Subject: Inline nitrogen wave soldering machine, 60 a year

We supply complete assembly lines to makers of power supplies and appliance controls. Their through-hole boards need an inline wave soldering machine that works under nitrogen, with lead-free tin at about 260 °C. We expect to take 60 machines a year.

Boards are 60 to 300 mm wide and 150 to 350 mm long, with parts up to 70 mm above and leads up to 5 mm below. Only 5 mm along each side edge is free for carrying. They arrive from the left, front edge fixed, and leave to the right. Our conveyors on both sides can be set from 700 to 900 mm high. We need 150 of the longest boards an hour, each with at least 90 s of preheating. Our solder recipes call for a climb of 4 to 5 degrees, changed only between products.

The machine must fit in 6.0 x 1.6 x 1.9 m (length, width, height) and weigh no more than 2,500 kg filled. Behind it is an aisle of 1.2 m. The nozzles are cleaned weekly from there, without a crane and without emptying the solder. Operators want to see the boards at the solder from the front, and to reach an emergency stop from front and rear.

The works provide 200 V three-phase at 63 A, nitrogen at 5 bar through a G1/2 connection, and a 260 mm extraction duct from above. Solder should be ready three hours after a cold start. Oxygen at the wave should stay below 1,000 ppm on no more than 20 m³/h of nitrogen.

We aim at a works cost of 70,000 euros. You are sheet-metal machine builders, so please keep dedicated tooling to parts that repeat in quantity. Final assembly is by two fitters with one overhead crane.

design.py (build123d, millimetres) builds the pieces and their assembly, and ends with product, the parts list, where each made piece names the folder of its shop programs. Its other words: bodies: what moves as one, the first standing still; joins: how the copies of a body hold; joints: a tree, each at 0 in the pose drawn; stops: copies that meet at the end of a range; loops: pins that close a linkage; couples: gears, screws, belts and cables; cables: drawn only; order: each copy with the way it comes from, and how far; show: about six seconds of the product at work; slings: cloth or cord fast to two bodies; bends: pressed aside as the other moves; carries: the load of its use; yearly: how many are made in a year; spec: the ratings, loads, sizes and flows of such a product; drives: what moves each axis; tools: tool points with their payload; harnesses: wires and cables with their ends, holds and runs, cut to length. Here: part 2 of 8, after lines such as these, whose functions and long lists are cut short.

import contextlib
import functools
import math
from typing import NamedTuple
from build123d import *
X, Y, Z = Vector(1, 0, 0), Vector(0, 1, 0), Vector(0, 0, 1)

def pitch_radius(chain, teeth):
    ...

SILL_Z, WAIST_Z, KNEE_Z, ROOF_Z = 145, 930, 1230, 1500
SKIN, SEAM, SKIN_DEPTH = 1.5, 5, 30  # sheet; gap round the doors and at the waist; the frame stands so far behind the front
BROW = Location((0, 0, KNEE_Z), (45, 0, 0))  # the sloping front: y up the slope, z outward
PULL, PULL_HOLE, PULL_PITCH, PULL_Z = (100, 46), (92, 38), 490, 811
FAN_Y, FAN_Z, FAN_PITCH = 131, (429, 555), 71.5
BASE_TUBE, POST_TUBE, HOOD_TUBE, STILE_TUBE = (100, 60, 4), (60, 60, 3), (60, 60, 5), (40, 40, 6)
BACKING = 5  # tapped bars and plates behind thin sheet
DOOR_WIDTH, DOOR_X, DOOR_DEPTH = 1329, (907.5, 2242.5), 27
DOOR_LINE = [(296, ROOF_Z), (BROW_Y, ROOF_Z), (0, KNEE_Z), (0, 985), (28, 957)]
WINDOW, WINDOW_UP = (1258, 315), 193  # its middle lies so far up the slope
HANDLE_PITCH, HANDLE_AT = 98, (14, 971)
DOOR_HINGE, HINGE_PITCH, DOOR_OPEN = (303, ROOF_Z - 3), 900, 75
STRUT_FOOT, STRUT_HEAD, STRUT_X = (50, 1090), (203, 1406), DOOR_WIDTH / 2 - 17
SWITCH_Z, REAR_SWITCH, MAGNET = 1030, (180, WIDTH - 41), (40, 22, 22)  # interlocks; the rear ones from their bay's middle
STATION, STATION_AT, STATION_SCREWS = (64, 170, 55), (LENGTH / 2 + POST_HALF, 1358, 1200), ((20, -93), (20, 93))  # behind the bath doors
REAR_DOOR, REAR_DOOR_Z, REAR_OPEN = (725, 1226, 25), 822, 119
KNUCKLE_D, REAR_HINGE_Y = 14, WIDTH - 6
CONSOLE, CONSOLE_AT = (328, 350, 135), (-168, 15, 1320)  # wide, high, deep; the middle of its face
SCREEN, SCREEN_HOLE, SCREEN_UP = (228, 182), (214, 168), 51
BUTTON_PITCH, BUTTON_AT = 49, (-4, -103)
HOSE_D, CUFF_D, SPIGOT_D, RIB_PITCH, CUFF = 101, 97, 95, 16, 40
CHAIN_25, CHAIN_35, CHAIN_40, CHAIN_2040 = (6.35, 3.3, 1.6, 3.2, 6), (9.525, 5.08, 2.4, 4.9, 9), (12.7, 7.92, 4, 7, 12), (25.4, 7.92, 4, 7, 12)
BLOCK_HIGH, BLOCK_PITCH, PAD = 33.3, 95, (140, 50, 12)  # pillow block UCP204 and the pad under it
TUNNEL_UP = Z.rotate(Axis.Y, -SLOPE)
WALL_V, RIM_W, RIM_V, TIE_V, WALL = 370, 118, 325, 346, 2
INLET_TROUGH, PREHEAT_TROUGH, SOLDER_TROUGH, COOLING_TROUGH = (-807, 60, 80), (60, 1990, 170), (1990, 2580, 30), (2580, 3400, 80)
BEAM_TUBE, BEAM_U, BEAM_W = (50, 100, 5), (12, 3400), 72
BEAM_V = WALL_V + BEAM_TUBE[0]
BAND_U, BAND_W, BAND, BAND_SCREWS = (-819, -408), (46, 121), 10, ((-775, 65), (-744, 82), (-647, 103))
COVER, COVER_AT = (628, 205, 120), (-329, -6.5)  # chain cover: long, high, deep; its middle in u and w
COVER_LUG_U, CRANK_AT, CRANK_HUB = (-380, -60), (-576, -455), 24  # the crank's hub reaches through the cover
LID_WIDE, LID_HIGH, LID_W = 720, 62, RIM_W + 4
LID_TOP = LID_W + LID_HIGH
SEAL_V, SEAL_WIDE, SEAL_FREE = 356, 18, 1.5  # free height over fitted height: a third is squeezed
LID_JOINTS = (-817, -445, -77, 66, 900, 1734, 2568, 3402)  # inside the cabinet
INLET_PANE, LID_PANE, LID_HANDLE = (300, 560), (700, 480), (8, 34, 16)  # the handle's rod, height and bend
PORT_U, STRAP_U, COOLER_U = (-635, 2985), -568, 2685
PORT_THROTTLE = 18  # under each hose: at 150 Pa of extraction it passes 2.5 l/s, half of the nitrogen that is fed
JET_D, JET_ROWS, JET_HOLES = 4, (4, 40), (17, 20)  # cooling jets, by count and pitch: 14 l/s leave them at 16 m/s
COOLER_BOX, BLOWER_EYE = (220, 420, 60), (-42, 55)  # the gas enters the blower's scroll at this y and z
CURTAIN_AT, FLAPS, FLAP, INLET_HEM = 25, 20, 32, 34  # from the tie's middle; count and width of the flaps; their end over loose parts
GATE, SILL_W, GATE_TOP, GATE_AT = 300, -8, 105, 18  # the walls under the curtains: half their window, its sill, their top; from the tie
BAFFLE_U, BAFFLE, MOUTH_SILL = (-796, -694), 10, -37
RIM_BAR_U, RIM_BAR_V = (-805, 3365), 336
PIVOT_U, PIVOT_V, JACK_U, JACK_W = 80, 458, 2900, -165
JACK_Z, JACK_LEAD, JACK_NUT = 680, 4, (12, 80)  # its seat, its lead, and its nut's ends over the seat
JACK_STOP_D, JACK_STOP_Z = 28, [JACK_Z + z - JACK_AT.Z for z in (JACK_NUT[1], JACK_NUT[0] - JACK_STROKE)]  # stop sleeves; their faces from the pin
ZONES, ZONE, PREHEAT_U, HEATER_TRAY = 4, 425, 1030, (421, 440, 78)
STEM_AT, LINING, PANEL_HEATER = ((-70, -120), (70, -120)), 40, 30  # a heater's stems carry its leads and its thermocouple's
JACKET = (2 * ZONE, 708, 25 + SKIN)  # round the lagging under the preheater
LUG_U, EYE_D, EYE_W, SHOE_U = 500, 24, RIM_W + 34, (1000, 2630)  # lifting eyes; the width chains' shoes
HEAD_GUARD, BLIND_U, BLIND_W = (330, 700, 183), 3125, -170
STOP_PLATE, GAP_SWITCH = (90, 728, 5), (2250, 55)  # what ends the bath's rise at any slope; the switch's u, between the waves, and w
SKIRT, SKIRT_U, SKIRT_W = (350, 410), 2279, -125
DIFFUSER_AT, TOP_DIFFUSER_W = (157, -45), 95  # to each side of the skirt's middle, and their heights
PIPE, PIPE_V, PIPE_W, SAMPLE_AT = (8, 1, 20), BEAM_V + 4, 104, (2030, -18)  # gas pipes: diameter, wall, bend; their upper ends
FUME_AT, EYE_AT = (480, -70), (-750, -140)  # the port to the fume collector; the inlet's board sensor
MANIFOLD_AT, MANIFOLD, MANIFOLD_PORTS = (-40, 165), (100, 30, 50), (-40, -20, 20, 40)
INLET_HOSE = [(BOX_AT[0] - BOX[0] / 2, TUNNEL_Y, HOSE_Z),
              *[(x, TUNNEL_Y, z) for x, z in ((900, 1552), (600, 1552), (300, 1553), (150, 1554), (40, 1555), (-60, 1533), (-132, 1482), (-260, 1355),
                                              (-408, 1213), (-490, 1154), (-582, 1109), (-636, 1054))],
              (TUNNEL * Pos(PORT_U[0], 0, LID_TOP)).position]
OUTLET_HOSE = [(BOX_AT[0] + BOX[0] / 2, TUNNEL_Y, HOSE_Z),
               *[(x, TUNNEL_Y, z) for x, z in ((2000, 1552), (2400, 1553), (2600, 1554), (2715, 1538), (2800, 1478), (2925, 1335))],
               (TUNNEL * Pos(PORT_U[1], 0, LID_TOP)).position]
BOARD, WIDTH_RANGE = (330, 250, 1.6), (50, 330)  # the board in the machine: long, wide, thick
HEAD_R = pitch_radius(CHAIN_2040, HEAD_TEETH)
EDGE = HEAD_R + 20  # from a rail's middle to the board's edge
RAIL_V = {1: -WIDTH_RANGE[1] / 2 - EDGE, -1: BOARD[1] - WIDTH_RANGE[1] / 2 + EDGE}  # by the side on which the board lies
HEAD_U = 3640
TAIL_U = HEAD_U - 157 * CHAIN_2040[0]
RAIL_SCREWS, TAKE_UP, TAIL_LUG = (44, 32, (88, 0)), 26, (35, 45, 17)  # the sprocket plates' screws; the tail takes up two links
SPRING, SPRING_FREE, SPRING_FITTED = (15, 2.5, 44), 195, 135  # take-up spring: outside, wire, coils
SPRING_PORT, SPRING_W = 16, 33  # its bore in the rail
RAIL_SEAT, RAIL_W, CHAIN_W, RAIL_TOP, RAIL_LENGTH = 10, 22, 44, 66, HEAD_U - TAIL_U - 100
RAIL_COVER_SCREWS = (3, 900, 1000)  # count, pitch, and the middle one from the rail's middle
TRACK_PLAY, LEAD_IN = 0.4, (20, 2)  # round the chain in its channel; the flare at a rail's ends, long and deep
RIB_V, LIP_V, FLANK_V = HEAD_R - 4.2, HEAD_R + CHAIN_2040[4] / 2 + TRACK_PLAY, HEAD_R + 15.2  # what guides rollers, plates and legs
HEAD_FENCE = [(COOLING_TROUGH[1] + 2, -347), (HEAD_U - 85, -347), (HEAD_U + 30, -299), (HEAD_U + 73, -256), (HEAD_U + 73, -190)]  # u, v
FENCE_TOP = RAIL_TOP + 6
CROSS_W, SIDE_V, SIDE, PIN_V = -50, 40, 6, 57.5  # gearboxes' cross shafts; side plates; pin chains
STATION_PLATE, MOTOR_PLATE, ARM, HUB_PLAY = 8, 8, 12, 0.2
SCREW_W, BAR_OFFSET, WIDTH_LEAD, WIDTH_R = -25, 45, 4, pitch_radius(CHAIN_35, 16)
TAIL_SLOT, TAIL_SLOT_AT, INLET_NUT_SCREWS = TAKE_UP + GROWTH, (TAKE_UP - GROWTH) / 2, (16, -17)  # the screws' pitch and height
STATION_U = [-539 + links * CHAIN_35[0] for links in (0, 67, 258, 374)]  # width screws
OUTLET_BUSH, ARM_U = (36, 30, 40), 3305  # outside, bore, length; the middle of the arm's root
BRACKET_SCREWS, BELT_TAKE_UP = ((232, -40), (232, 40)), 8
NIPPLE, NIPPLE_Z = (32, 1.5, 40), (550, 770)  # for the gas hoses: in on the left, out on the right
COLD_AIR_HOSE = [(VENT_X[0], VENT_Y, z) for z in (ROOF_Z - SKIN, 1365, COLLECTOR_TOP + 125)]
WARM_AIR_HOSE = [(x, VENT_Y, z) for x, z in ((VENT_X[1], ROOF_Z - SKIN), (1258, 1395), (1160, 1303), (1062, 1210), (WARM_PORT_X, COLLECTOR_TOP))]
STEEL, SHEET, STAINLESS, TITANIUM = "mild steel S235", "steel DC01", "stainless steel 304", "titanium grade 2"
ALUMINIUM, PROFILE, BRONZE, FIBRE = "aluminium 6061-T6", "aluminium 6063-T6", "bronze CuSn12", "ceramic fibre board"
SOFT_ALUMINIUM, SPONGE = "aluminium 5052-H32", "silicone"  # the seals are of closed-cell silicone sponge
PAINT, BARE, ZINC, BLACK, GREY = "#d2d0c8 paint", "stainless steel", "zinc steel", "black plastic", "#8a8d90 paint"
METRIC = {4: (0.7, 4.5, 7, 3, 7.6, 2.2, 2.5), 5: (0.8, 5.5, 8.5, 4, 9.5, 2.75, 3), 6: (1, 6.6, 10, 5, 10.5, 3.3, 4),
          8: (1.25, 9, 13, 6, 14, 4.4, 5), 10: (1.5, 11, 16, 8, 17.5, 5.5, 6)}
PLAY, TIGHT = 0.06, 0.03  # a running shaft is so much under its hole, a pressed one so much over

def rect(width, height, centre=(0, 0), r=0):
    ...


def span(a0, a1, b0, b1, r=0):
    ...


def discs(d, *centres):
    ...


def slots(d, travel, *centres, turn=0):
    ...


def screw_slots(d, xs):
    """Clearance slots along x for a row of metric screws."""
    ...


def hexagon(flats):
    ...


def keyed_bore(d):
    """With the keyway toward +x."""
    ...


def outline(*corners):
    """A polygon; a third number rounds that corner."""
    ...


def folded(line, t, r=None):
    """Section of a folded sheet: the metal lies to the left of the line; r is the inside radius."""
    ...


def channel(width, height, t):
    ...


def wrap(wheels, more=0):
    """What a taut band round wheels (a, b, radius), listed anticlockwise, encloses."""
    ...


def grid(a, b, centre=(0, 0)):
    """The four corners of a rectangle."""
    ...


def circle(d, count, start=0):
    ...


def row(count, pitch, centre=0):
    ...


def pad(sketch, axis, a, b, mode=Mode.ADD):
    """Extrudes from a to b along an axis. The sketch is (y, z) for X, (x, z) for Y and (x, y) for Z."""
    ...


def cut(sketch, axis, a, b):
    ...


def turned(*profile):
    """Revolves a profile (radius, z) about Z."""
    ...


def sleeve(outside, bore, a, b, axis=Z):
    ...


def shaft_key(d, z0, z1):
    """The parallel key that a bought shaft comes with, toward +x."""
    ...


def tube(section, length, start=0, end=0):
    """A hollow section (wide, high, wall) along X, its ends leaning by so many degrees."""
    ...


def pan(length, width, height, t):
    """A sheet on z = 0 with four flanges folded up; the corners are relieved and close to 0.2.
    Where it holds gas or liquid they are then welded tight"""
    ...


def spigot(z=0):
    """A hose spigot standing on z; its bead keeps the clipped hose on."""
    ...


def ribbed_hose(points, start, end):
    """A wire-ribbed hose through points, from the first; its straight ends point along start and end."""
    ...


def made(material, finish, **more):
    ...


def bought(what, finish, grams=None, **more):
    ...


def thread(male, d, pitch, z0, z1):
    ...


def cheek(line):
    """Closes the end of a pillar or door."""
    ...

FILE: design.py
@made(SHEET, PAINT)
def make_door_skin():
    with BuildPart() as p:
        pad(folded(DOOR_LINE, SKIN), X, -DOOR_WIDTH / 2, DOOR_WIDTH / 2)
        extrude(BROW * rect(*WINDOW, (0, WINDOW_UP), 5), -SKIN, mode=Mode.SUBTRACT)
    return p.part


@made(SHEET, PAINT)
def make_door_cheek():
    return cheek(DOOR_LINE)


@made(STEEL, PAINT)
def make_hinge_bar():
    """Stiffens a door's hinged edge and takes the screws."""
    with BuildPart() as p:
        pad(rect(HINGE_PITCH + 200, 16), Z, -6, 0)
    return p.part


@made(STEEL, PAINT, threads=thread(False, 6, 1, 3, -3))
def make_strut_lug():
    reach = (STRUT_HEAD[0] + KNEE_Z - STRUT_HEAD[1]) / math.sqrt(2) - SKIN
    with BuildPart() as p:
        pad(outline((-35, reach), (-12, -9, 4), (12, -9, 4), (35, reach)) - discs(6), Z, -3, 3)  # tapped M6
    return p.part


@made("soda-lime glass", "#2b2433 clear")
def make_window():
    """Tinted, and bonded all round with structural silicone. It is sent out to be toughened"""
    with BuildPart() as p:
        pad(rect(WINDOW[0] + 16, WINDOW[1] + 16, r=5), Z, 0, 4)
    return p.part


@bought("angled bow handle, 98 centres, tapped M4", "chrome", 70)
def make_door_handle():
    half = HANDLE_PITCH / 2
    with BuildPart() as p:
        with BuildLine() as bow:
            FilletPolyline((-half, 0, 6), (-half, 18, 24), (half, 18, 24), (half, 0, 6), radius=8)
        sweep(Plane(bow.line @ 0, z_dir=bow.line % 0) * discs(7), bow.line)
        pad(discs(13, (-half, 0), (half, 0)), Z, 0, 11)
    return p.part


HINGE = "stainless butt hinge 80 x 56 x 2"


@bought(HINGE, BARE, 50)
def make_fixed_leaf():
    with BuildPart() as p:
        pad(span(-40, 40, 6.5, 28, 2), Z, 3, 5)
        for side in (-1, 1):
            pad(discs(10) + span(0, 10, 3, 5), X, side * 15.2, side * 37)
        pad(discs(5), X, -16, 16)
    return p.part


@bought(HINGE, BARE, 45)
def make_moving_leaf():
    with BuildPart() as p:
        pad(span(-40, 40, -28, -6.5, 2), Z, 3, 5)
        pad(discs(10) + span(-10, 0, 3, 5) - discs(5.1), X, -15, 15)
    return p.part


STRUT = "gas spring 8/18, 500 long, stroke 170, 160 N, with eyes"


@bought(STRUT, "black paint", 170)
def make_strut_tube():
    with BuildPart() as p:
        turned((0, 0), (4, 0), (4, 15), (9, 18), (9, 260), (4.05, 260), (4.05, 240), (7.05, 240), (7.05, 60), (0, 60))
        pad(discs(16), X, -9.8, 9.8)
        cut(discs(8.1), X, -10, 10)
    return p.part


@bought(STRUT, "chrome", 100)
def make_strut_rod():
    with BuildPart() as p:
        turned((0, -270), (7, -270), (7, -260), (4, -260), (4, 0), (0, 0))
        pad(discs(16), X, -9.8, 9.8)
        cut(discs(8.1), X, -10, 10)
    return p.part


def shoulder_screw(d, length, size, head, head_high, stud=8):
    """Its shoulder stands on z = 0."""
    top = length + head_high
    with BuildPart() as p:
        turned((0, -stud), (size / 2, -stud), (size / 2, 0), (d / 2, 0), (d / 2, length), (head / 2, length), (head / 2, top), (0, top))
        cut(hexagon(METRIC[size][-1]), Z, top - 0.6 * head_high, top)
    return p.part


@bought("shoulder screw 8 x 20, M6 x 11", "blackened steel", 15, threads=thread(True, 6, 1, 0, -11))
def make_shoulder_screw():
    return shoulder_screw(8, 20, 6, 13, 5.5, 11)


@bought("FOOT 10x3", "black rubber")
def make_door_buffer():
    with BuildPart() as p:
        pad(discs(10), Z, -3, 0)
    return p.part


@bought("coded magnetic door interlock switch 24 V, two contacts, assured range 17", BLACK, 90)
def make_door_switch():
    with BuildPart() as p:
        pad(rect(70, 26, r=3), Z, 0, 6)
        pad(rect(40, 26, r=8), Z, 6, 22)
    return p.part


@bought("coded magnet for the interlock switch, self-adhesive", BLACK, 40)
def make_door_magnet():
    with BuildPart() as p:
        pad(rect(*MAGNET[:2], r=6), Z, 0, MAGNET[2])
    return p.part


@made(SHEET, PAINT)
def make_rear_door():
    with BuildPart() as p:
        pan(*REAR_DOOR, SKIN)
        cut(rect(*PULL_HOLE[::-1], (REAR_DOOR[0] / 2 - 60, 0)), Z, 0, SKIN)
        for y in (*row(5, 16, -320), *row(5, 16, 320)):  # vents
            cut(rect(300, 6, (0, y), 2.5), Z, 0, SKIN)
    return p.part


@made(STEEL, PAINT)
def make_hinge_pin():
    r = 4 - PLAY / 2
    with BuildPart() as p:
        turned((0, -40), (KNUCKLE_D / 2, -40, 3), (KNUCKLE_D / 2, 0), (r, 0), (r, 19), (r - 1, 20), (0, 20))
    return p.part


@made(STEEL, PAINT)
def make_hinge_socket():
    with BuildPart() as p:
        turned((4, 0), (KNUCKLE_D / 2, 0), (KNUCKLE_D / 2, 40, 2), (4, 40))
    return p.part


@bought("double magnetic door catch 90 x 20 x 14, 2 x 40 N", BLACK, 45)
def make_door_catch():
    with BuildPart() as p:
        pad(span(-45, 45, -8, 0), Z, 0, 14)
        pad(span(-45, 45, -24, -8), Z, 0, 4)
    return p.part


@made(STAINLESS, BARE)
def make_chain_shield():
    """Covers the wall where the chain cover comes up to it."""
    with BuildPart() as p:
        pad(rect(124, 82, r=2), Z, 0, SKIN)
    return p.part


# ---------------------------------------------------------------- console and controls

@made(SHEET, PAINT)
def make_console_box():
    """Drawn as it is folded, face down: x runs to the left as the operator sees it."""
    with BuildPart() as p:
        pan(*CONSOLE, SKIN)
        cut(rect(*SCREEN_HOLE, (0, SCREEN_UP)), Z, 0, SKIN)
        cut(discs(22.3, *[(-x, BUTTON_AT[1]) for x in row(4, BUTTON_PITCH, BUTTON_AT[0])]), Z, 0, SKIN)
        cut(discs(40, (CONSOLE_AT[0] + 60, CONSOLE[2] / 2)), Y, -CONSOLE[1] / 2, SKIN - CONSOLE[1] / 2)
    return p.part


@made(SOFT_ALUMINIUM, PAINT)
def make_console_back():
    with BuildPart() as p:
        pan(CONSOLE[0] - 2 * SKIN, CONSOLE[1] - 2 * SKIN - 1, 30, 4)
    return p.part


TOUCH = "touch screen 8.4 inch, 24 V 12 W, with spring clips"


@bought(TOUCH, "#4a4857 plastic", 1100, material="PC-ABS")
def make_screen_case():
    wide, high = SCREEN_HOLE[0] - 0.4, SCREEN_HOLE[1] - 0.4
    with BuildPart() as p:
        pad(rect(*SCREEN, r=4), Z, 0, 6)
        chamfer(p.edges().group_by(Axis.Z)[-1], 2.5)
        pad(rect(wide, high), Z, -48, 0)
        for side in (-1, 1):
            pad(outline((side * wide / 2, -SKIN), (side * (wide / 2 + 0.8), -SKIN), (side * wide / 2, -10)), Y, -50, 50)
        cut(rect(166, 130), Z, 3, 6)
    return p.part


@bought(TOUCH, "#cfe3ee plastic", 150)
def make_screen_glass():
    with BuildPart() as p:
        pad(rect(166, 130), Z, 3, 5)
    return p.part


def operator(*head):
    """A panel control for a hole of 22.3: head, threaded neck and contact block."""
    with BuildPart() as p:
        turned((0, -14), (11, -14), (11, 0), *head)
        pad(rect(15, 15), Z, -45, -14)
    return p.part


NECK = thread(True, 22, 1, 0, -14)


@bought("lit push button 22 mm, green, 24 V", "#58d68d plastic", 35, threads=NECK)
def make_lit_button():
    return operator((14.5, 0), (14.5, 9, 1.5), (11.5, 9), (11.5, 12, 1.5), (0, 12))


@bought("push button 22 mm, black, 24 V", BLACK, 30, threads=NECK)
def make_reset_button():
    return operator((14.5, 0), (14.5, 9, 1.5), (11.5, 9), (11.5, 16, 3), (0, 16))


@bought("selector switch 22 mm, two places, 24 V", BLACK, 35, threads=NECK)
def make_selector_switch():
    with BuildPart() as p:
        add(operator((14.5, 0), (14.5, 9, 1.5), (0, 9)))
        pad(rect(7, 26, r=3), Z, 9, 23)
    return p.part


@bought("legend plate for 22 mm controls", "aluminium", 2)
def make_legend_plate():
    with BuildPart() as p:
        pad(span(-14, 14, -14, 28, 2) - discs(22.3), Z, 0, 1)
    return p.part


@bought("ring nut M22 x 1", BLACK, 3, threads=thread(False, 22, 1, 0, 6))
def make_ring_nut():
    with BuildPart() as p:
        sleeve(29, 22, 0, 6)
    return p.part


STOP = "emergency stop 22 mm, latching, two contacts"


@bought(STOP, "#e3b52b plastic", 45, threads=NECK)
def make_stop_body():
    return operator((21, 0), (21, 1.5), (13, 2), (12, 12), (7.05, 12), (7.05, -4), (0, -4))


@bought(STOP, "#c0283c plastic", 15)
def make_stop_head():
    with BuildPart() as p:
        turned((0, 2), (7, 2), (7, 16), (12, 16), (17, 21), (17, 31, 4), (0, 33))
    return p.part


@bought("control station 24 V with emergency stop, three-place enabling button and spring-return in-out switch", "yellow plastic", 450)
def make_service_station():
    """With the bath doors open, the bath moves only while one hand holds the button and the other the switch"""
    wide, high, deep = STATION
    switch, button, stop = row(3, 54)
    with BuildPart() as p:
        pad(rect(wide, high, r=5), Z, 0, deep)
        pad(rect(20, high + 28, (STATION_SCREWS[0][0], 0), 3), Z, 0, 3)
        pad(discs(29, (0, switch), (0, button), (0, stop)), Z, deep, deep + 9)
        pad(rect(7, 26, (0, switch), 3) + discs(23, (0, button), (0, stop)), Z, deep + 9, deep + 20)
        pad(discs(38, (0, stop)), Z, deep + 20, deep + 32)
        fillet(p.edges().sort_by(Axis.Z)[-1], 4)
    return p.part


def fan(size, deep):
    with BuildPart() as p:
        pad(rect(size, size, r=4) - discs(size - 4), Z, 0, deep)
        pad(discs(0.4 * size), Z, 0, deep - 2)
        pad(rect(size - 2, 4) + rect(4, size - 2), Z, 0, 2)
        with Locations((0, 0, deep / 2)), PolarLocations(0.3 * size, 7):
            Box(0.3 * size, 0.22 * size, 1, rotation=(40, 0, 0))
    return p.part


@bought("fan 80 x 80 x 25, 24 V 3 W", BLACK, 90)
def make_cabinet_fan():
    return fan(80, 25)


def wire_guard(pitch, z=0):
    """Rings on two crossed wires, with a foot at each corner of the fan."""
    for d in range(20, round(pitch) + 14, 14):
        sleeve(d + 1.6, d - 1.6, z + 3.4, z + 5)
    with Locations((0, 0, z + 2.7)):
        for angle in (45, -45):
            Box(pitch * math.sqrt(2), 1.6, 1.6, rotation=(0, 0, angle))
    pad(discs(9, *grid(pitch, pitch)), Z, z, z + 3.5)


@bought("wire fan guard 80", "chrome", 20)
def make_fan_guard():
    with BuildPart() as p:
        wire_guard(FAN_PITCH)
    return p.part


# ---------------------------------------------------------------- hoses

def hose_card(length):
    return bought(f"ribbed duct hose, bore {SPIGOT_D}, {length} long", "#dcd8dc plastic", round(0.6 * length),
                  material="silicone-coated glass fabric")


@hose_card(2200)
def make_inlet_hose():
    with BuildPart() as p:
        ribbed_hose(INLET_HOSE, -X, -TUNNEL_UP)
    return p.part


@hose_card(1600)
def make_outlet_hose():
    with BuildPart() as p:
        ribbed_hose(OUTLET_HOSE, X, -TUNNEL_UP)
    return p.part


@hose_card(280)
def make_cold_air_hose():
    with BuildPart() as p:
        ribbed_hose(COLD_AIR_HOSE, -Z, -Z)
    return p.part


@hose_card(620)
def make_warm_air_hose():
    with BuildPart() as p:
        ribbed_hose(WARM_AIR_HOSE, -Z, -Z)
    return p.part


@bought("worm drive hose clip 90-110", "chrome", 35, flexible=True)
def make_hose_clip():
    with BuildPart() as p:
        pad(discs(CUFF_D + 2) + rect(24, 10, (0, -CUFF_D / 2 - 4), 2) - discs(CUFF_D), Z, 10, 22)
    return p.part


# ---------------------------------------------------------------- chains, sprockets, motors and bearings

def chain_pins(wheels, pitch):
    """Where the pins of a chain lie that runs anticlockwise round wheels (a, b, pitch radius)."""
    runs = list(zip(wheels, wheels[1:] + wheels[:1]))
    outward = [math.atan2(b[1] - a[1], b[0] - a[0]) - math.acos((a[2] - b[2]) / math.dist(a[:2], b[:2])) for a, b in runs]
    stretches = []
    for (a, b), on, off in zip(runs, outward, outward[1:] + outward[:1]):
        turn = (off - on) % math.tau
        stretches.append((math.sqrt(math.dist(a[:2], b[:2]) ** 2 - (a[2] - b[2]) ** 2) / pitch, (*a, on), (*b, on)))
        stretches.append((turn / 2 / math.asin(pitch / 2 / b[2]), (*b, on), (*b, on + turn)))
    links, pins, done = sum(s[0] for s in stretches), [], 0
    for length, start, end in stretches:
        while len(pins) < round(links) and (share := (len(pins) * links / round(links) - done) / length) < 1:
            a, b, r, angle = (s + (e - s) * share for s, e in zip(start, end))
            pins.append((a + r * math.cos(angle), b + r * math.sin(angle)))
        done += length
    return pins


def mesh_angle(wheels, k, chain):
    """How far the k-th sprocket is turned, so that its seats take the rollers."""
    a, b = min(chain_pins(wheels, chain[0]), key=lambda pin: math.dist(pin, wheels[k][:2]))
    return math.degrees(math.atan2(b - wheels[k][1], a - wheels[k][0]))


def roller_chain(wheels, chain, long_pins=None):
    """An endless chain in the plane z = 0; its plates are drawn as two bands"""
    pitch, roller, inside, outside, high = chain
    pins, band = chain_pins(wheels, pitch), wrap(wheels, high / 2) - wrap(wheels, -high / 2)
    with BuildPart() as p:
        features = [extrude(Pos(0, 0, z) * band, outside - inside, dir=Z, mode=Mode.PRIVATE) for z in (-outside, inside)]
        for d, z0, z1 in [(roller, -inside, inside), *(long_pins or [])]:
            features += [Solid.make_cylinder(d / 2, z1 - z0, Plane((a, b, z0))) for a, b in pins]
        add(features, clean=False)
    return p.part


def teeth(chain, count):
    """The toothed plate of a sprocket, with a seat on +x."""
    r, roller = pitch_radius(chain, count), chain[1]
    seat = discs(roller + 0.3, (r, 0)) + outline((r, -roller / 2), (r + roller, -1.1 * roller), (r + roller, 1.1 * roller), (r, roller / 2))
    pad(discs(2 * r + 0.8 * roller) - [Rot(0, 0, 360 * k / count) * seat for k in range(count)], Z, -0.88 * chain[2], 0.88 * chain[2])


def sprocket(chain, count, bore, hub, hub_to, hub_from=0, hole=discs):
    with BuildPart() as p:
        teeth(chain, count)
        pad(discs(hub), Z, hub_from, hub_to)
        cut(hole(bore), Z, -30, 30)
    return p.part


def gearmotor_case(size):
    """Its flange lies on z = 0 and its shaft points up."""
    square, length, shaft = size[:3]
    with BuildPart() as p:
        pad(rect(square, square, r=8), Z, -0.4 * length, 0)
        turned((0, -length), (square / 2 - 2, -length, 6), (square / 2 - 2, 0), (0, 0))
        cut(discs(shaft + 0.1), Z, -20, 0)
    return p.part


def gearmotor_shaft(size):
    with BuildPart() as p:
        pad(discs(size[2]), Z, -20, size[3])
        chamfer(p.edges().sort_by(Axis.Z)[-1], 0.5)
        shaft_key(size[2], 7, size[3] - 1)
    return p.part


def ring(outside, bore, length):
    with BuildPart() as p:
        sleeve(outside, bore, 0, length)
    return p.part


def bush(outside, bore, length):
    """A press fit, with a lead-in at both ends."""
    r = (outside + TIGHT) / 2
    with BuildPart() as p:
        turned((bore / 2 + 0.5, 0), (r - 0.5, 0), (r, 1.5), (r, length - 1.5), (r - 0.5, length), (bore / 2 + 0.5, length),
               (bore / 2, length - 0.5), (bore / 2, 0.5))
    return p.part


def grease_nipple(place):
    with Locations(place):
        add(revolve(Plane.XZ * outline((0, -1), (3.5, -1), (3.5, 3), (2, 4), (2, 6), (3.2, 7), (2, 10), (0, 10)), Axis.Z, mode=Mode.PRIVATE))


PILLOW = "pillow block UCP204, bore 20"


@bought(PILLOW, "#3f5a4a paint", 570)
def make_pillow_block():
    with BuildPart() as p:
        pad(span(-63.5, 63.5, -BLOCK_HIGH, 14 - BLOCK_HIGH), Y, -19, 19)
        pad(discs(64) + span(-32, 32, -BLOCK_HIGH, 0) - discs(29.1), Y, -12, 12)
        grease_nipple(Pos(0, 0, 32))
    return p.part


@bought(PILLOW, "steel", 100)
def make_pillow_ring():
    with BuildPart() as p:
        sleeve(29, 20, -15, 21, Y)
    return p.part


@bought("set collar 12 x 24 x 12", ZINC, 30)
def make_small_collar():
    return ring(24, 12, 12)


@bought("set collar 20 x 32 x 14", ZINC, 52)
def make_stop_collar():
    return ring(32, 20, 14)


@bought("friction slip coupling 12 x 28 x 34, adjustable from 0.5 to 4 N m, with a keyway in one half", "blackened steel", 130)
def make_slip_coupling():
    """Set to 3 N m on the width screws, and to 1 N m on the outlet, whose open chains then pull with 50 N at most."""
    with BuildPart() as p:
        turned((6, 0), (14, 0), (14, 12), (12, 12), (12, 14), (14, 14), (14, 34), (6, 34))
        cut(keyed_bore(12), Z, 15, 34)
    return p.part


# ---------------------------------------------------------------- tunnel

def trough(u0, u1, depth):
    pad(folded([(-RIM_V, RIM_W), (-WALL_V, RIM_W), (-WALL_V, -depth), (WALL_V, -depth), (WALL_V, RIM_W), (RIM_V, RIM_W)], WALL), X, 0, u1 - u0)
    for u in STATION_U:
        if u0 < u < u1:
            cut(discs(22, (u - u0, SCREW_W)), Y, -WALL_V, WALL_V)
            if u in STATION_U[1:]:
                cut(discs(22, (u - u0 + BAR_OFFSET, SCREW_W)), Y, -WALL_V, 0)


@made(STAINLESS, BARE)
def make_inlet_trough():
    with BuildPart() as p:
        trough(*INLET_TROUGH)
        cut(Pos(-INLET_TROUGH[0], 0) * (discs(10, EYE_AT) + discs(29, MANIFOLD_AT)), Z, -INLET_TROUGH[2], 0)
    return p.part


@made(STAINLESS, BARE)
def make_preheat_trough():
    with BuildPart() as p:
        trough(*PREHEAT_TROUGH)
        cut(Pos(PREHEAT_U - PREHEAT_TROUGH[0], 0) * stem_holes(ZONES, 16.5), Z, -PREHEAT_TROUGH[2], 0)
        cut(discs(NIPPLE[0] - 2 * NIPPLE[1], (FUME_AT[0] - PREHEAT_TROUGH[0], FUME_AT[1])), Y, 0, WALL_V)
    return p.part


@made(STAINLESS, BARE)
def make_solder_trough():
    with BuildPart() as p:
        trough(*SOLDER_TROUGH)
        cut(rect(SKIRT[0] + 2, SKIRT[1] + 30, (SKIRT_U - SOLDER_TROUGH[0], 0), 3), Z, -SOLDER_TROUGH[2], 0)
        cut(Pos(-SOLDER_TROUGH[0], 0) * (discs(12.5, (SKIRT_U, TOP_DIFFUSER_W)) + discs(PIPE[0] + 0.2, SAMPLE_AT)), Y, 0, WALL_V)
    return p.part


@made(STAINLESS, BARE)
def make_cooling_trough():
    with BuildPart() as p:
        trough(*COOLING_TROUGH)
    return p.part


def bulkhead(deep, shallow):
    """Closes the step between two troughs."""
    half = WALL_V - WALL
    with BuildPart() as p:
        pad(outline((-half, WALL - shallow[2]), (-half, WALL - deep[2], WALL), (half, WALL - deep[2], WALL), (half, WALL - shallow[2])), X, 0, WALL)
    return p.part


def gate(trough_depth):
    """A wall across the tunnel under a curtain. Its sill passes the parts under a board, and rises under the fixed rail."""
    half, floor = WALL_V - WALL, WALL - trough_depth
    with BuildPart() as p:
        pad(outline((-half, GATE_TOP), (-half, floor, WALL), (half, floor, WALL), (half, GATE_TOP)), X, 0, WALL)
        cut(span(-GATE, GATE, SILL_W, RIM_W, 4) - span(RAIL_V[1] - 52, RAIL_V[1] + 52, floor, RAIL_W - 2, 3), X, 0, WALL)
    return p.part


@made(STAINLESS, BARE)
def make_inlet_bulkhead():
    return gate(PREHEAT_TROUGH[2])


@made(STAINLESS, BARE)
def make_preheat_bulkhead():
    return bulkhead(PREHEAT_TROUGH, SOLDER_TROUGH)


@made(STAINLESS, BARE)
def make_cooling_bulkhead():
    return bulkhead(COOLING_TROUGH, SOLDER_TROUGH)


@made(STAINLESS, BARE)
def make_stop_plate():
    """At any slope the pot's rim meets it before a nozzle can reach the fingers. The bulkhead beside it takes the lift's force."""
    return slab(*STOP_PLATE)


@made(STAINLESS, BARE)
def make_wall_blind():
    """Rises with the tunnel behind the right wall's opening, and keeps hands from the width chain."""
    with BuildPart() as p:
        pad(span(-BEAM_V - 6, BEAM_V + 6, BLIND_W, BEAM_W - BEAM_TUBE[1] / 2, 2) - span(-WALL_V, WALL_V, -COOLING_TROUGH[2], RIM_W, 2 * WALL), X, 0, WALL)
    return p.part


def tunnel_beam():
    tube(BEAM_TUBE, BEAM_U[1] - BEAM_U[0])
    cut(discs(25, (PIVOT_U - BEAM_U[0], 0)), Y, -25, 25)


@made(STAINLESS, BARE)
def make_front_beam():
    with BuildPart() as p:
        tunnel_beam()
    return p.part


@made(STAINLESS, BARE)
def make_rear_beam():
    with BuildPart() as p:
        tunnel_beam()
        cut(discs(12.5, (SKIRT_U - BEAM_U[0], TOP_DIFFUSER_W - BEAM_W)), Y, -25, 25)
    return p.part


@made(STAINLESS, BARE)
def make_trunnion():
    shoulder = PIVOT_V - WALL_V - 15
    with BuildPart() as p:
        turned((0, 0), (11.4, 0), (12.4, 1), (12.4, shoulder), (10, shoulder), (10, shoulder + 37), (9, shoulder + 38), (0, shoulder + 38))
    return p.part


def station_plate(*seats):
    """Seats the bush of a width screw, and at the front the guide bar."""
    with BuildPart() as p:
        pad(span(-30, BAR_OFFSET + 25, -27, 45, 3) - discs(20, *[(u, 0) for u in seats]), Y, -STATION_PLATE / 2, STATION_PLATE / 2)
    return p.part


@made(STAINLESS, BARE)
def make_front_station_plate():
    return station_plate(0, BAR_OFFSET)


@made(STAINLESS, BARE)
def make_rear_station_plate():
    return station_plate(0)


@made(STAINLESS, BARE)
def make_jack_hanger():
    """Its top is a lifting eye."""
    with BuildPart() as p:
        pad(outline((-35, -145, 3), (35, -145, 3), (35, EYE_W + 28, 25), (-35, EYE_W + 28, 25)) - discs(EYE_D, (0, EYE_W)), Y, -4, 4)
    return p.part


@made(STAINLESS, BARE)
def make_lifting_lug():
    with BuildPart() as p:
        foot = BEAM_W + BEAM_TUBE[1] / 2
        pad(outline((-45, foot), (45, foot), (24, EYE_W + 28, 20), (-24, EYE_W + 28, 20)) - discs(EYE_D, (0, EYE_W)), Y, -4, 4)
    return p.part


@made(STAINLESS, BARE)
def make_jack_bar():
    with BuildPart() as p:
        tube(POST_TUBE, 2 * BEAM_V)
    return p.part


@made(STAINLESS, BARE)
def make_jack_lug():
    with BuildPart() as p:
        pad(outline((-24, 25), (-24, -16, 10), (24, -16, 10), (24, 25)) - rect(20, 12.1, r=6), Y, -4, 4)
    return p.part


@made(STAINLESS, BARE)
def make_inlet_stay():
    with BuildPart() as p:
        pad(span(0, BEAM_U[0] - BAND_U[1] - 3, BAND_W[0], BAND_W[1] - 3), Y, -BAND / 2, BAND / 2)
    return p.part


@made(ALUMINIUM, "aluminium")
def make_inlet_band():
    with BuildPart() as p:
        pad(span(0, BAND_U[1] - BAND_U[0], *BAND_W) - slots(4, 10, (52, 92)), Y, -BAND / 2, BAND / 2)
    return p.part


@made(STAINLESS, BARE)
def make_cover_lug():
    with BuildPart() as p:
        pad(span(-20, 20, -90, 0), Z, -6, 0)
    return p.part


@made(STAINLESS, BARE)
def make_chain_cover():
    """Drawn as it is folded, face down: x runs against the boards."""
    hole = (COVER_AT[0] - STATION_U[0], SCREW_W - COVER_AT[1])
    with BuildPart() as p:
        pan(*COVER, SKIN)
        cut(discs(38, hole), Z, 0, SKIN)
        cut(rect(76, 70, (hole[1], COVER[2]), 4), X, -COVER[0] / 2, SKIN - COVER[0] / 2)
    return p.part


@made(STAINLESS, BARE)
def make_crank_peg():
    with BuildPart() as p:
        pad(rect(8, 8), Z, 0, 12)
    return p.part


CRANK = "hand crank 100 with square socket 8"


@bought(CRANK, "chrome", 130)
def make_crank_arm():
    with BuildPart() as p:
        pad(discs(26), Z, 0, CRANK_HUB)
        pad(wrap([(0, 0, 11), (100, 0, 9)]), Z, CRANK_HUB - 6, CRANK_HUB)
        cut(rect(8.2, 8.2), Z, 0, 14)
    return p.part


@bought(CRANK, BLACK, 35)
def make_crank_grip():
    with BuildPart() as p:
        turned((0, 0), (6, 0), (6, 6), (10, 66, 3), (0, 66))
    return p.part


def baffle(half_window, sill):
    """A wall across the tunnel, with a window for the conveyor; its screws go into its edges."""
    with BuildPart() as p:
        pad(span(WALL - WALL_V, WALL_V - WALL, -75, 78) - span(-half_window, half_window, sill, 100, 4), X, -BAFFLE / 2, BAFFLE / 2)
    return p.part


@made(ALUMINIUM, "aluminium")
def make_mouth_plate():
    return baffle(195, MOUTH_SILL)


@made(ALUMINIUM, "aluminium")
def make_inlet_baffle():
    return baffle(195, -58)


@made(STAINLESS, BARE)
def make_outlet_baffle():
    return gate(COOLING_TROUGH[2])


@made(STAINLESS, BARE)
def make_hood_baffle():
    """Closes the cooling hood over the first outlet curtain."""
    half = LID_WIDE / 2 - SKIN
    with BuildPart() as p:
        pad(outline((-half, -LID_HIGH), (half, -LID_HIGH), (half, -SKIN, WALL), (-half, -SKIN, WALL)), X, 0, SKIN)
    return p.part


@made(STAINLESS, BARE)
def make_rim_bar():
    """Stiffens a rim from below and takes the ties' screws"""
    with BuildPart() as p:
        pad(span(-10, 10, -BACKING, 0), X, 0, RIM_BAR_U[1] - RIM_BAR_U[0])
    return p.part


@made(STAINLESS, BARE)
def make_beam_insert():
    """Lies in the rear beam's end and takes the outlet arm's screws"""
    with BuildPart() as p:
        pad(rect(2 * (BEAM_U[1] - ARM_U), 76), Y, -ARM, 0)
    return p.part


@made(STAINLESS, BARE)
def make_tunnel_tie():
    """Holds the trough's rims together, and carries a lid seal or a curtain."""
    with BuildPart() as p:
        pad(folded([(-25, 0), (23, 0), (23, -26)], WALL), Y, 5 - RIM_V, RIM_V - 5)
        pad(span(-25, 15, -TIE_V, TIE_V), Z, 0, WALL)
    return p.part


def curtain(hem_w, over_rails=False):
    """Slit into flaps, which the boards push aside. Over the fixed rail they are cut short; the rear rail lifts those that it stands under,
    which are formed as they lie on it"""
    root, hem, cover = -27, hem_w - RIM_W, RAIL_TOP + SKIN + 0.5 - RIM_W
    with BuildPart() as p:
        pad(span(-FLAPS * FLAP / 2, FLAPS * FLAP / 2, root, -5), X, 0, 1)
        for v in row(FLAPS, FLAP):
            fixed, rear = (over_rails and abs(v - RAIL_V[side]) < EDGE + FLAP / 2 for side in (1, -1))
            a, b = row(2, FLAP - 1, v)
            if rear:
                pad(folded([(0, root), (0, cover), (cover - hem + 5, cover)], 1, 10), Y, a, b)
            else:
                pad(span(a, b, cover if fixed else hem, root), X, 0, 1)
    return p.part


@made("silicone", "#b0523a rubber")
def make_long_curtain():
    return curtain(INLET_HEM)


@made("silicone", "#b0523a rubber")
def make_throat_curtain():
    return curtain(INLET_HEM, over_rails=True)


@made("silicone", "#b0523a rubber")
def make_outlet_curtain():
    """Two of them shut the tunnel's high end down to the sills, so that the warm nitrogen stays in it as in an upturned cup."""
    return curtain(SILL_W + 2, over_rails=True)


@made(STAINLESS, BARE)
def make_curtain_strip():
    with BuildPart() as p:
        pad(span(5 - RIM_V, RIM_V - 5, -24, -8), X, 0, 4)
    return p.part


@made(SPONGE, "grey rubber")
def make_rim_seal():
    with BuildPart() as p:
        pad(span(-SEAL_WIDE / 2, SEAL_WIDE / 2, 0, SEAL_FREE * (LID_W - RIM_W)), X, 0, COOLING_TROUGH[1] - INLET_TROUGH[0])
    return p.part


@made(SPONGE, "grey rubber")
def make_tie_seal():
    with BuildPart() as p:
        pad(rect(SEAL_WIDE, 2 * SEAL_V - SEAL_WIDE), Z, 0, SEAL_FREE * (LID_W - RIM_W - WALL))
    return p.part


def lid_length(k):
    return LID_JOINTS[k + 1] - LID_JOINTS[k] - 4


def lid_middle(k):
    return (LID_JOINTS[k + 1] + LID_JOINTS[k]) / 2


@made(STAINLESS, BARE)
def make_inlet_lid():
    with BuildPart() as p:
        pan(lid_length(0), LID_WIDE, LID_HIGH, SKIN)
        cut(discs(PORT_THROTTLE, (PORT_U[0] - lid_middle(0), 0)), Z, 0, SKIN)
        cut(rect(14, 26, (-134, 317), 3), Z, 0, SKIN)  # takes a thermocouple lead when a profile is run
    return p.part


@made(STAINLESS, "chrome")
def make_port_plate():
    """Polished; stiffens the inlet lid round its spigot."""
    with BuildPart() as p:
        pad(span(-175, 155, -270, 295, 2) - discs(HOSE_D), Z, 0, 1)
    return p.part


@made(STAINLESS, BARE)
def make_lid_spigot():
    with BuildPart() as p:
        spigot()
    return p.part


@bought("tapered knob 16 x 20, tapped M5", BLACK, 6)
def make_lid_knob():
    with BuildPart() as p:
        turned((0, 0), (9, 0), (6, 20, 3), (0, 20))
    return p.part


@made(STAINLESS, BARE)
def make_lid_strap():
    with BuildPart() as p:
        pad(folded([(0, 97 - LID_TOP), (0, 0), (80, 0)], WALL), X, -11, 11)
    return p.part


@bought("flat clamping lever 100, bore 6.6", BLACK, 45)
def make_strap_lever():
    with BuildPart() as p:
        pad(outline((-24, -11), (16, -11), (18, 8), (76, 10), (76, 17), (-24, 17)), Z, 0, 10)
    return p.part


@made(STAINLESS, BARE)
def make_view_lid():
    with BuildPart() as p:
        pan(lid_length(1), LID_WIDE, LID_HIGH, SKIN)
        cut(rect(*INLET_PANE, (0, -40), 4), Z, 0, SKIN)
    return p.part


@made("borosilicate glass 3.3", "clear")
def make_view_pane():
    with BuildPart() as p:
        pad(rect(INLET_PANE[0] + 24, INLET_PANE[1] + 24, r=4), Z, 0, 5)
    return p.part


@made(STAINLESS, BARE)
def make_throat_lid():
    with BuildPart() as p:
        pan(lid_length(2), LID_WIDE, LID_HIGH, SKIN)
    return p.part


@made(STAINLESS, BARE)
def make_tunnel_lid():
    with BuildPart() as p:
        pan(lid_length(3), LID_WIDE, LID_HIGH, SKIN)
        cut(rect(*LID_PANE, r=4), Z, 0, SKIN)
    return p.part


@made("borosilicate glass 3.3", "clear")
def make_lid_pane():
    with BuildPart() as p:
        pad(rect(LID_PANE[0] + 24, LID_PANE[1] + 24, r=4), Z, 0, 5)
    return p.part


@made(STAINLESS, BARE)
def make_lid_handle():
    half, (d, high, bend) = HANDLE_PITCH / 2, LID_HANDLE
    with BuildPart() as p:
        with BuildLine() as bow:
            FilletPolyline((-half, 0, 0), (-half, 0, high), (half, 0, high), (half, 0, 0), radius=bend)
        sweep(discs(d, (-half, 0)), bow.line)
    return p.part


@made(STAINLESS, BARE)
def make_lid_post():
    with BuildPart() as p:
        turned((0, 0), (6, 0), (6, 22, 4), (0, 22))
    return p.part


@made(STAINLESS, BARE)
def make_lid_tab():
    with BuildPart() as p:
        pad(rect(18, 42, r=1), Y, -5, 0)
    return p.part


@made(STAINLESS, BARE)
def make_cooling_hood():
    with BuildPart() as p:
        pan(lid_length(6), LID_WIDE, LID_HIGH, SKIN)
        cut(discs(PORT_THROTTLE, (PORT_U[1] - lid_middle(6), 0)), Z, 0, SKIN)
        cut(discs(JET_D, *[(u, v) for u in row(*JET_ROWS, COOLER_U - lid_middle(6)) for v in row(*JET_HOLES)]), Z, 0, SKIN)
    return p.part


@made(STAINLESS, BARE)
def make_cooler_box():
    with BuildPart() as p:
        pan(*COOLER_BOX, WALL)
        cut(discs(60), Z, 0, WALL)
    return p.part


@made(STAINLESS, BARE)
def make_blower_plate():
    with BuildPart() as p:
        pad(rect(130, 130, r=6) - discs(60), Z, -BACKING, 0)
    return p.part


def blower(scroll, deep):
    """A centrifugal blower on a square foot: the scroll stands upright, with the motor behind it."""
    pad(rect(130, 130, r=6), Z, 0, 3)
    pad(discs(scroll, (0, scroll / 2 - 10)) & span(-scroll, scroll, 3, scroll), Y, -deep / 2, deep / 2)
    pad(discs(76, (0, scroll / 2 - 10)), Y, deep / 2, deep / 2 + 90)
    cut(discs(60), Z, 0, 0.7 * scroll)


@bought("brushless high-pressure blower 200 V 150 W, 50 m3/h at 2.5 kPa, gas-tight", GREY, 3200)
def make_cooling_blower():
    y, z = BLOWER_EYE
    with BuildPart() as p:
        blower(130, -2 * y)
        pad(discs(NIPPLE[0], (0, z)), Y, y - NIPPLE[2], y)
        cut(discs(NIPPLE[0] - 2 * NIPPLE[1], (0, z)), Y, y - NIPPLE[2], 0)
    return p.part

@made(STAINLESS, BARE)
def make_fixing_lug():
    with BuildPart() as p:
        pad(folded([(0, 28), (0, 0), (40, 0)], WALL), Y, -15, 15)
        cut(slots(5.5, BELT_TAKE_UP, (30, 0)), Z, 0, WALL)
    return p.part


@made(STAINLESS, BARE)
def make_head_guard():
    """Covers the head sprockets, where the boards pass to the outlet"""
    long, wide, high = HEAD_GUARD
    with BuildPart() as p:
        pad(Rot(0, 0, 180) * channel(wide, high, SKIN), X, 0, long)
        cut(outline((110, -wide / 2), (long, -wide / 2), (long, -165), (110, 10 - wide / 2)), Z, -high, 0)
    return p.part


@made(STAINLESS, BARE)
def make_head_floor():
    """Closes the head from below, under gearboxes, spline shaft and limiter"""
    (start, front), (end, _) = HEAD_FENCE[0], HEAD_FENCE[-1]
    with BuildPart() as p:
        pad(outline((start - 22, front), *HEAD_FENCE[1:-1], (end, BEAM_V - 7, 5), (start - 22, BEAM_V - 7, 5)), Z, -3, 0)
    return p.part


@made(STAINLESS, BARE)
def make_head_fence():
    """Stands close round the front head sprocket's fingers, on the operator's side"""
    with BuildPart() as p:
        pad(folded(HEAD_FENCE, WALL), Z, -COOLING_TROUGH[2], FENCE_TOP)
    return p.part


@made(STAINLESS, BARE)
def make_head_cap():
    """Lies on the fence, and comes off with the head guard"""
    (start, _), (knee, _), (end, _) = *HEAD_FENCE[:2], HEAD_FENCE[-1]
    front, back = SKIN - HEAD_GUARD[1] / 2, -WIDTH_RANGE[1] / 2 - 3
    with BuildPart() as p:
        pad(outline((start, front), (knee, front), *HEAD_FENCE[2:-1], (end, back, 5), (start, back)), Z, 0, SKIN)
    return p.part


@made(STAINLESS, BARE)
def make_heater_tray():
    with BuildPart() as p:
        pan(*HEATER_TRAY, WALL)
        cut(discs(16.5, *STEM_AT), Z, 0, WALL)
    return p.part


@made(FIBRE, "#e8e4da plastic")
def make_tray_lining():
    with BuildPart() as p:
        pad(rect(HEATER_TRAY[0] - 9, HEATER_TRAY[1] - 9) - discs(28, *STEM_AT), Z, 0, LINING)
    return p.part


@bought("far-infrared panel heater 200 V 2 kW with thermocouple and thermal cut-out, two stems M16x1.5", "blackened steel", 5200,
        threads=[{"male": True, "d": 16, "pitch": 1.5, "from": [*stem, -LINING], "to": [*stem, -LINING - 16]} for stem in STEM_AT])
def make_panel_heater():
    with BuildPart() as p:
        pad(rect(HEATER_TRAY[0] - 6, HEATER_TRAY[1] - 6), Z, 0, PANEL_HEATER)
        cut(rect(HEATER_TRAY[0] - 30, HEATER_TRAY[1] - 30), Z, PANEL_HEATER - 2, PANEL_HEATER)
        pad(discs(26, *STEM_AT), Z, -LINING, 0)
        pad(discs(16, *STEM_AT), Z, -LINING - 16, -LINING)
        pad(discs(13, *STEM_AT), Z, -LINING - 36, -LINING - 16)
    return p.part


@bought("ISO4035 M16x1.5", BARE)
def make_stem_nut():
    with BuildPart() as p:
        pad(hexagon(24) - discs(16), Z, 0, 8)
    return p.part


@made("quartz glass", "clear")
def make_cover_glass():
    """Keeps dripping flux off a heater, and lifts out to be cleaned."""
    with BuildPart() as p:
        pad(rect(HEATER_TRAY[0] - 7, HEATER_TRAY[1] - 7, r=20), Z, 0, 3)
    return p.part


def stem_holes(zones, d):
    return discs(d, *[(u + a, b) for u in row(zones, ZONE) for a, b in STEM_AT])


@made(FIBRE, "#e8e4da plastic")
def make_tunnel_lagging():
    with BuildPart() as p:
        pad(rect(JACKET[0] - 8, JACKET[1] - 8) - stem_holes(2, 40), Z, 0, JACKET[2] - SKIN)
    return p.part


@made(STAINLESS, BARE)
def make_lagging_jacket():
    with BuildPart() as p:
        pan(*JACKET, SKIN)
        cut(stem_holes(2, 40), Z, 0, SKIN)
    return p.part


@made(TITANIUM, "titanium")
def make_skirt_flange():
    with BuildPart() as p:
        pad(rect(SKIRT[0] + 50, SKIRT[1] + 80, r=5) - rect(SKIRT[0] - 2 * WALL, SKIRT[1] - 2 * WALL, r=WALL), Z, 0, BACKING)
    return p.part


@made(TITANIUM, "titanium")
def make_skirt_half():
    """Dips into the solder and seals the tunnel."""
    with BuildPart() as p:
        pad(Pos(0, -SKIRT[1] / 2) * channel(SKIRT[0], SKIRT[1] / 2, WALL), Z, SKIRT_W, WALL - SOLDER_TROUGH[2])
        cut(discs(12.5, *[(u, DIFFUSER_AT[1]) for u in row(2, 2 * DIFFUSER_AT[0])]), Y, -SKIRT[1], 0)
    return p.part


@bought("sintered 316 gas diffuser 12 x 420, 3 micron, with compression fitting 8", BARE, 190, threads=thread(True, 12, 1.75, -406, -420))
def make_wave_diffuser():
    with BuildPart() as p:
        pad(hexagon(17), Z, 0, 10)
        pad(discs(12), Z, -420, 0)
        cut(discs(PIPE[0]), Z, -406, 10)
    return p.part


@bought("sintered 316 gas diffuser 12 x 600, 3 micron, with banjo head", BARE, 270, threads=thread(True, 12, 1.75, -45, -65))
def make_top_diffuser():
    with BuildPart() as p:
        pad(hexagon(18), Z, 0, 11)
        pad(discs(12), Z, -600, 0)
        cut(discs(PIPE[0]), Z, -586, 9)
        cut(discs(6, (0, 5)), Y, -9, 0)
    return p.part


def gas_pipe(w):
    """From over the solder to the rear, and up the beam to where a hose bears the heat."""
    d, wall, bend = PIPE
    with BuildPart() as p:
        with BuildLine() as path:
            FilletPolyline((0, SKIRT[1] / 2, w), (0, PIPE_V, w), (0, PIPE_V, PIPE_W), radius=bend)
        sweep(Plane(path.line @ 0, z_dir=path.line % 0) * (discs(d) - discs(d - 2 * wall)), path.line)
    return p.part


@made(STAINLESS, BARE)
def make_gas_pipe():
    return gas_pipe(DIFFUSER_AT[1])


@made(STAINLESS, BARE)
def make_sample_pipe():
    return gas_pipe(SAMPLE_AT[1])


@bought("ISO4035 M12", BARE)
def make_diffuser_nut():
    with BuildPart() as p:
        pad(hexagon(18) - discs(12), Z, 0, 6)
    return p.part


JACK = "screw jack 10 kN, Tr20x4, with fork end, two stop sleeves and a nut that turns on a thrust bearing"


@bought(JACK, GREY, 2000)
def make_jack_case():
    with BuildPart() as p:
        pad(rect(130, 100, r=8), Z, 0, 12)
        pad(discs(76), Z, 12, 45)
        cut(discs(JACK_STOP_D + 2), Z, 0, 12)
        cut(discs(56.1), Z, 12, 35.1)
        cut(discs(35.1), Z, 35, 45)
    return p.part


@bought(JACK, "steel", threads=thread(True, 20, JACK_LEAD, *JACK_STOP_Z))
def make_jack_spindle():
    """Its pinned sleeves meet the nut at the flattest and the steepest slope. The hand wheel passes over the fork."""
    with BuildPart() as p:
        pad(discs(20), Z, -240, -35)
        for face, end in zip(JACK_STOP_Z, (-35, -240)):
            pad(discs(JACK_STOP_D), Z, face, end)
        pad(rect(26, 26, r=4), Z, -35, 14)
        cut(rect(26, 8.4), Z, -20, 14)
        cut(discs(12), Y, -13, 13)
    return p.part


@bought(JACK, "bronze", threads=thread(False, 20, JACK_LEAD, *JACK_NUT))
def make_jack_nut():
    foot, top = JACK_NUT
    with BuildPart() as p:
        turned((10, foot), (28, foot), (28, 35), (17.5, 35), (17.5, top), (10, top))
    return p.part


@bought("ISO2338 12x26", "steel")
def make_jack_pin():
    with BuildPart() as p:
        pad(discs(12), Z, 0, 26)
    return p.part


@bought("hand wheel 200, bore 35", BLACK, 700)
def make_hand_wheel():
    with BuildPart() as p:
        turned((17.5, 0), (28, 0), (28, 20), (78, 20), (78, 14, 3), (100, 14, 8), (100, 36, 8), (78, 36, 3), (78, 30), (17.5, 30))
        cut(discs(42, *circle(108, 4, 45)), Z, 0, 40)
    return p.part


# ---------------------------------------------------------------- finger conveyor

def rail_lead_ins():
    """The flares at a rail's ends, which lead the chain into its channel and the legs onto the flank: each outline, and its floor."""
    long, deep = LEAD_IN
    mouth = [(-long / 2, RIB_V - 1.5 * deep), (1.5 * long, RIB_V + deep / 2), (1.5 * long, LIP_V - deep / 2), (-long / 2, LIP_V + 1.5 * deep)]
    flank = [(-long / 2, FLANK_V - 1.5 * deep), (1.5 * long, FLANK_V + deep / 2), (1.5 * long, FLANK_V + 12), (-long / 2, FLANK_V + 12)]
    return [([(end + inward * u, side * v) for u, v in corners], floor) for end, inward in ((0, 1), (RAIL_LENGTH, -1)) for side in (-1, 1)
            for corners, floor in ((mouth, CHAIN_W - CHAIN_2040[3]), (flank, RAIL_W - 1))]


@made(PROFILE, "aluminium")
def make_conveyor_rail():
    """Hard anodised. The chain runs in a channel, with a rib between its plates and a lip outside them; the flank backs the fingers' legs.
    All play taken up, a finger's seat draws back 0.8 of its 3. The round port holds the take-up spring."""
    ledge, core, rib, lip = CHAIN_W - CHAIN_2040[3], 2 * HEAD_R - LIP_V, CHAIN_2040[2] - TRACK_PLAY, CHAIN_W + 6
    half = [(FLANK_V, RAIL_W), (FLANK_V - 0.3, lip), (LIP_V, lip), (LIP_V, ledge), (core, ledge), (core, CHAIN_W - rib), (RIB_V, CHAIN_W - rib),
            (RIB_V, CHAIN_W + rib), (core, CHAIN_W + rib), (core, RAIL_TOP)]
    hollow = span(-27, 27, RAIL_W + 8, RAIL_TOP - 8, 4) - discs(SPRING_PORT + 6, (0, SPRING_W))
    with BuildPart() as p:
        pad(outline(*half, *[(-v, w) for v, w in half[::-1]]) - hollow - discs(SPRING_PORT, (0, SPRING_W)), X, 0, RAIL_LENGTH)
        for corners, floor in rail_lead_ins():
            cut(outline(*corners), Z, floor, RAIL_TOP)
    return p.part


@made(STAINLESS, BARE)
def make_rail_cover():
    """Keeps the fingers down on their pins, from the rail's middle to round a sprocket. Its middle screw locates it."""
    end, (near, middle, far) = (HEAD_U - TAIL_U) / 2, row(*RAIL_COVER_SCREWS)
    with BuildPart() as p:
        pad(span(1, end, -58, 58) + discs(116, (end, 0)) - discs(46, (end, 0)), Z, 0, SKIN)
        cut(discs(METRIC[5][1], (middle, 0)) + screw_slots(5, (near, far)), Z, 0, SKIN)
    return p.part


@made(STAINLESS, BARE)
def make_sprocket_plate():
    with BuildPart() as p:
        pad(span(-25, 125, -25, 25, 3) - discs(16), Z, RAIL_W - RAIL_SEAT, RAIL_W)
    return p.part


@made(STAINLESS, BARE)
def make_tail_plate():
    """Slides on four shoulder screws; the spring in the rail pushes on its lug and keeps the chain taut, cold or hot."""
    near, far, high = TAIL_LUG
    with BuildPart() as p:
        pad(span(-25, 145, -25, 25, 3) - discs(16), Z, RAIL_W - RAIL_SEAT, RAIL_W)
        pad(span(near, far, -25, 25), Z, RAIL_W, RAIL_W + high)
        cut(Pos(TAIL_SLOT_AT, 0) * slots(6.6, TAIL_SLOT, *grid(*RAIL_SCREWS)), Z, RAIL_W - RAIL_SEAT, RAIL_W)
    return p.part


@made(STAINLESS, BARE)
def make_take_up_spring():
    """4 N/mm: 240 N as fitted, 260 with the rail hot, 135 at the end of the take-up; each strand carries half."""
    return ring(SPRING[0], SPRING[0] - 2 * SPRING[1], SPRING_FITTED)


def bevel_case(shaft):
    with BuildPart() as p:
        pad(rect(50, 50), Z, CROSS_W - 25, RAIL_W - RAIL_SEAT)
        pad(rect(50, 50, (0, CROSS_W)), Y, 0, SIDE_V)
        cut(discs(12.1), Z, CROSS_W, RAIL_W)
        cut(discs(shaft + 0.1, (0, CROSS_W)), Y, 0, SIDE_V)
    return p.part


def rod(d, z0, z1):
    with BuildPart() as p:
        turned((0, z0), (d / 2 - 0.5, z0), (d / 2, z0 + 0.5), (d / 2, z1 - 0.5), (d / 2 - 0.5, z1), (0, z1))
    return p.part
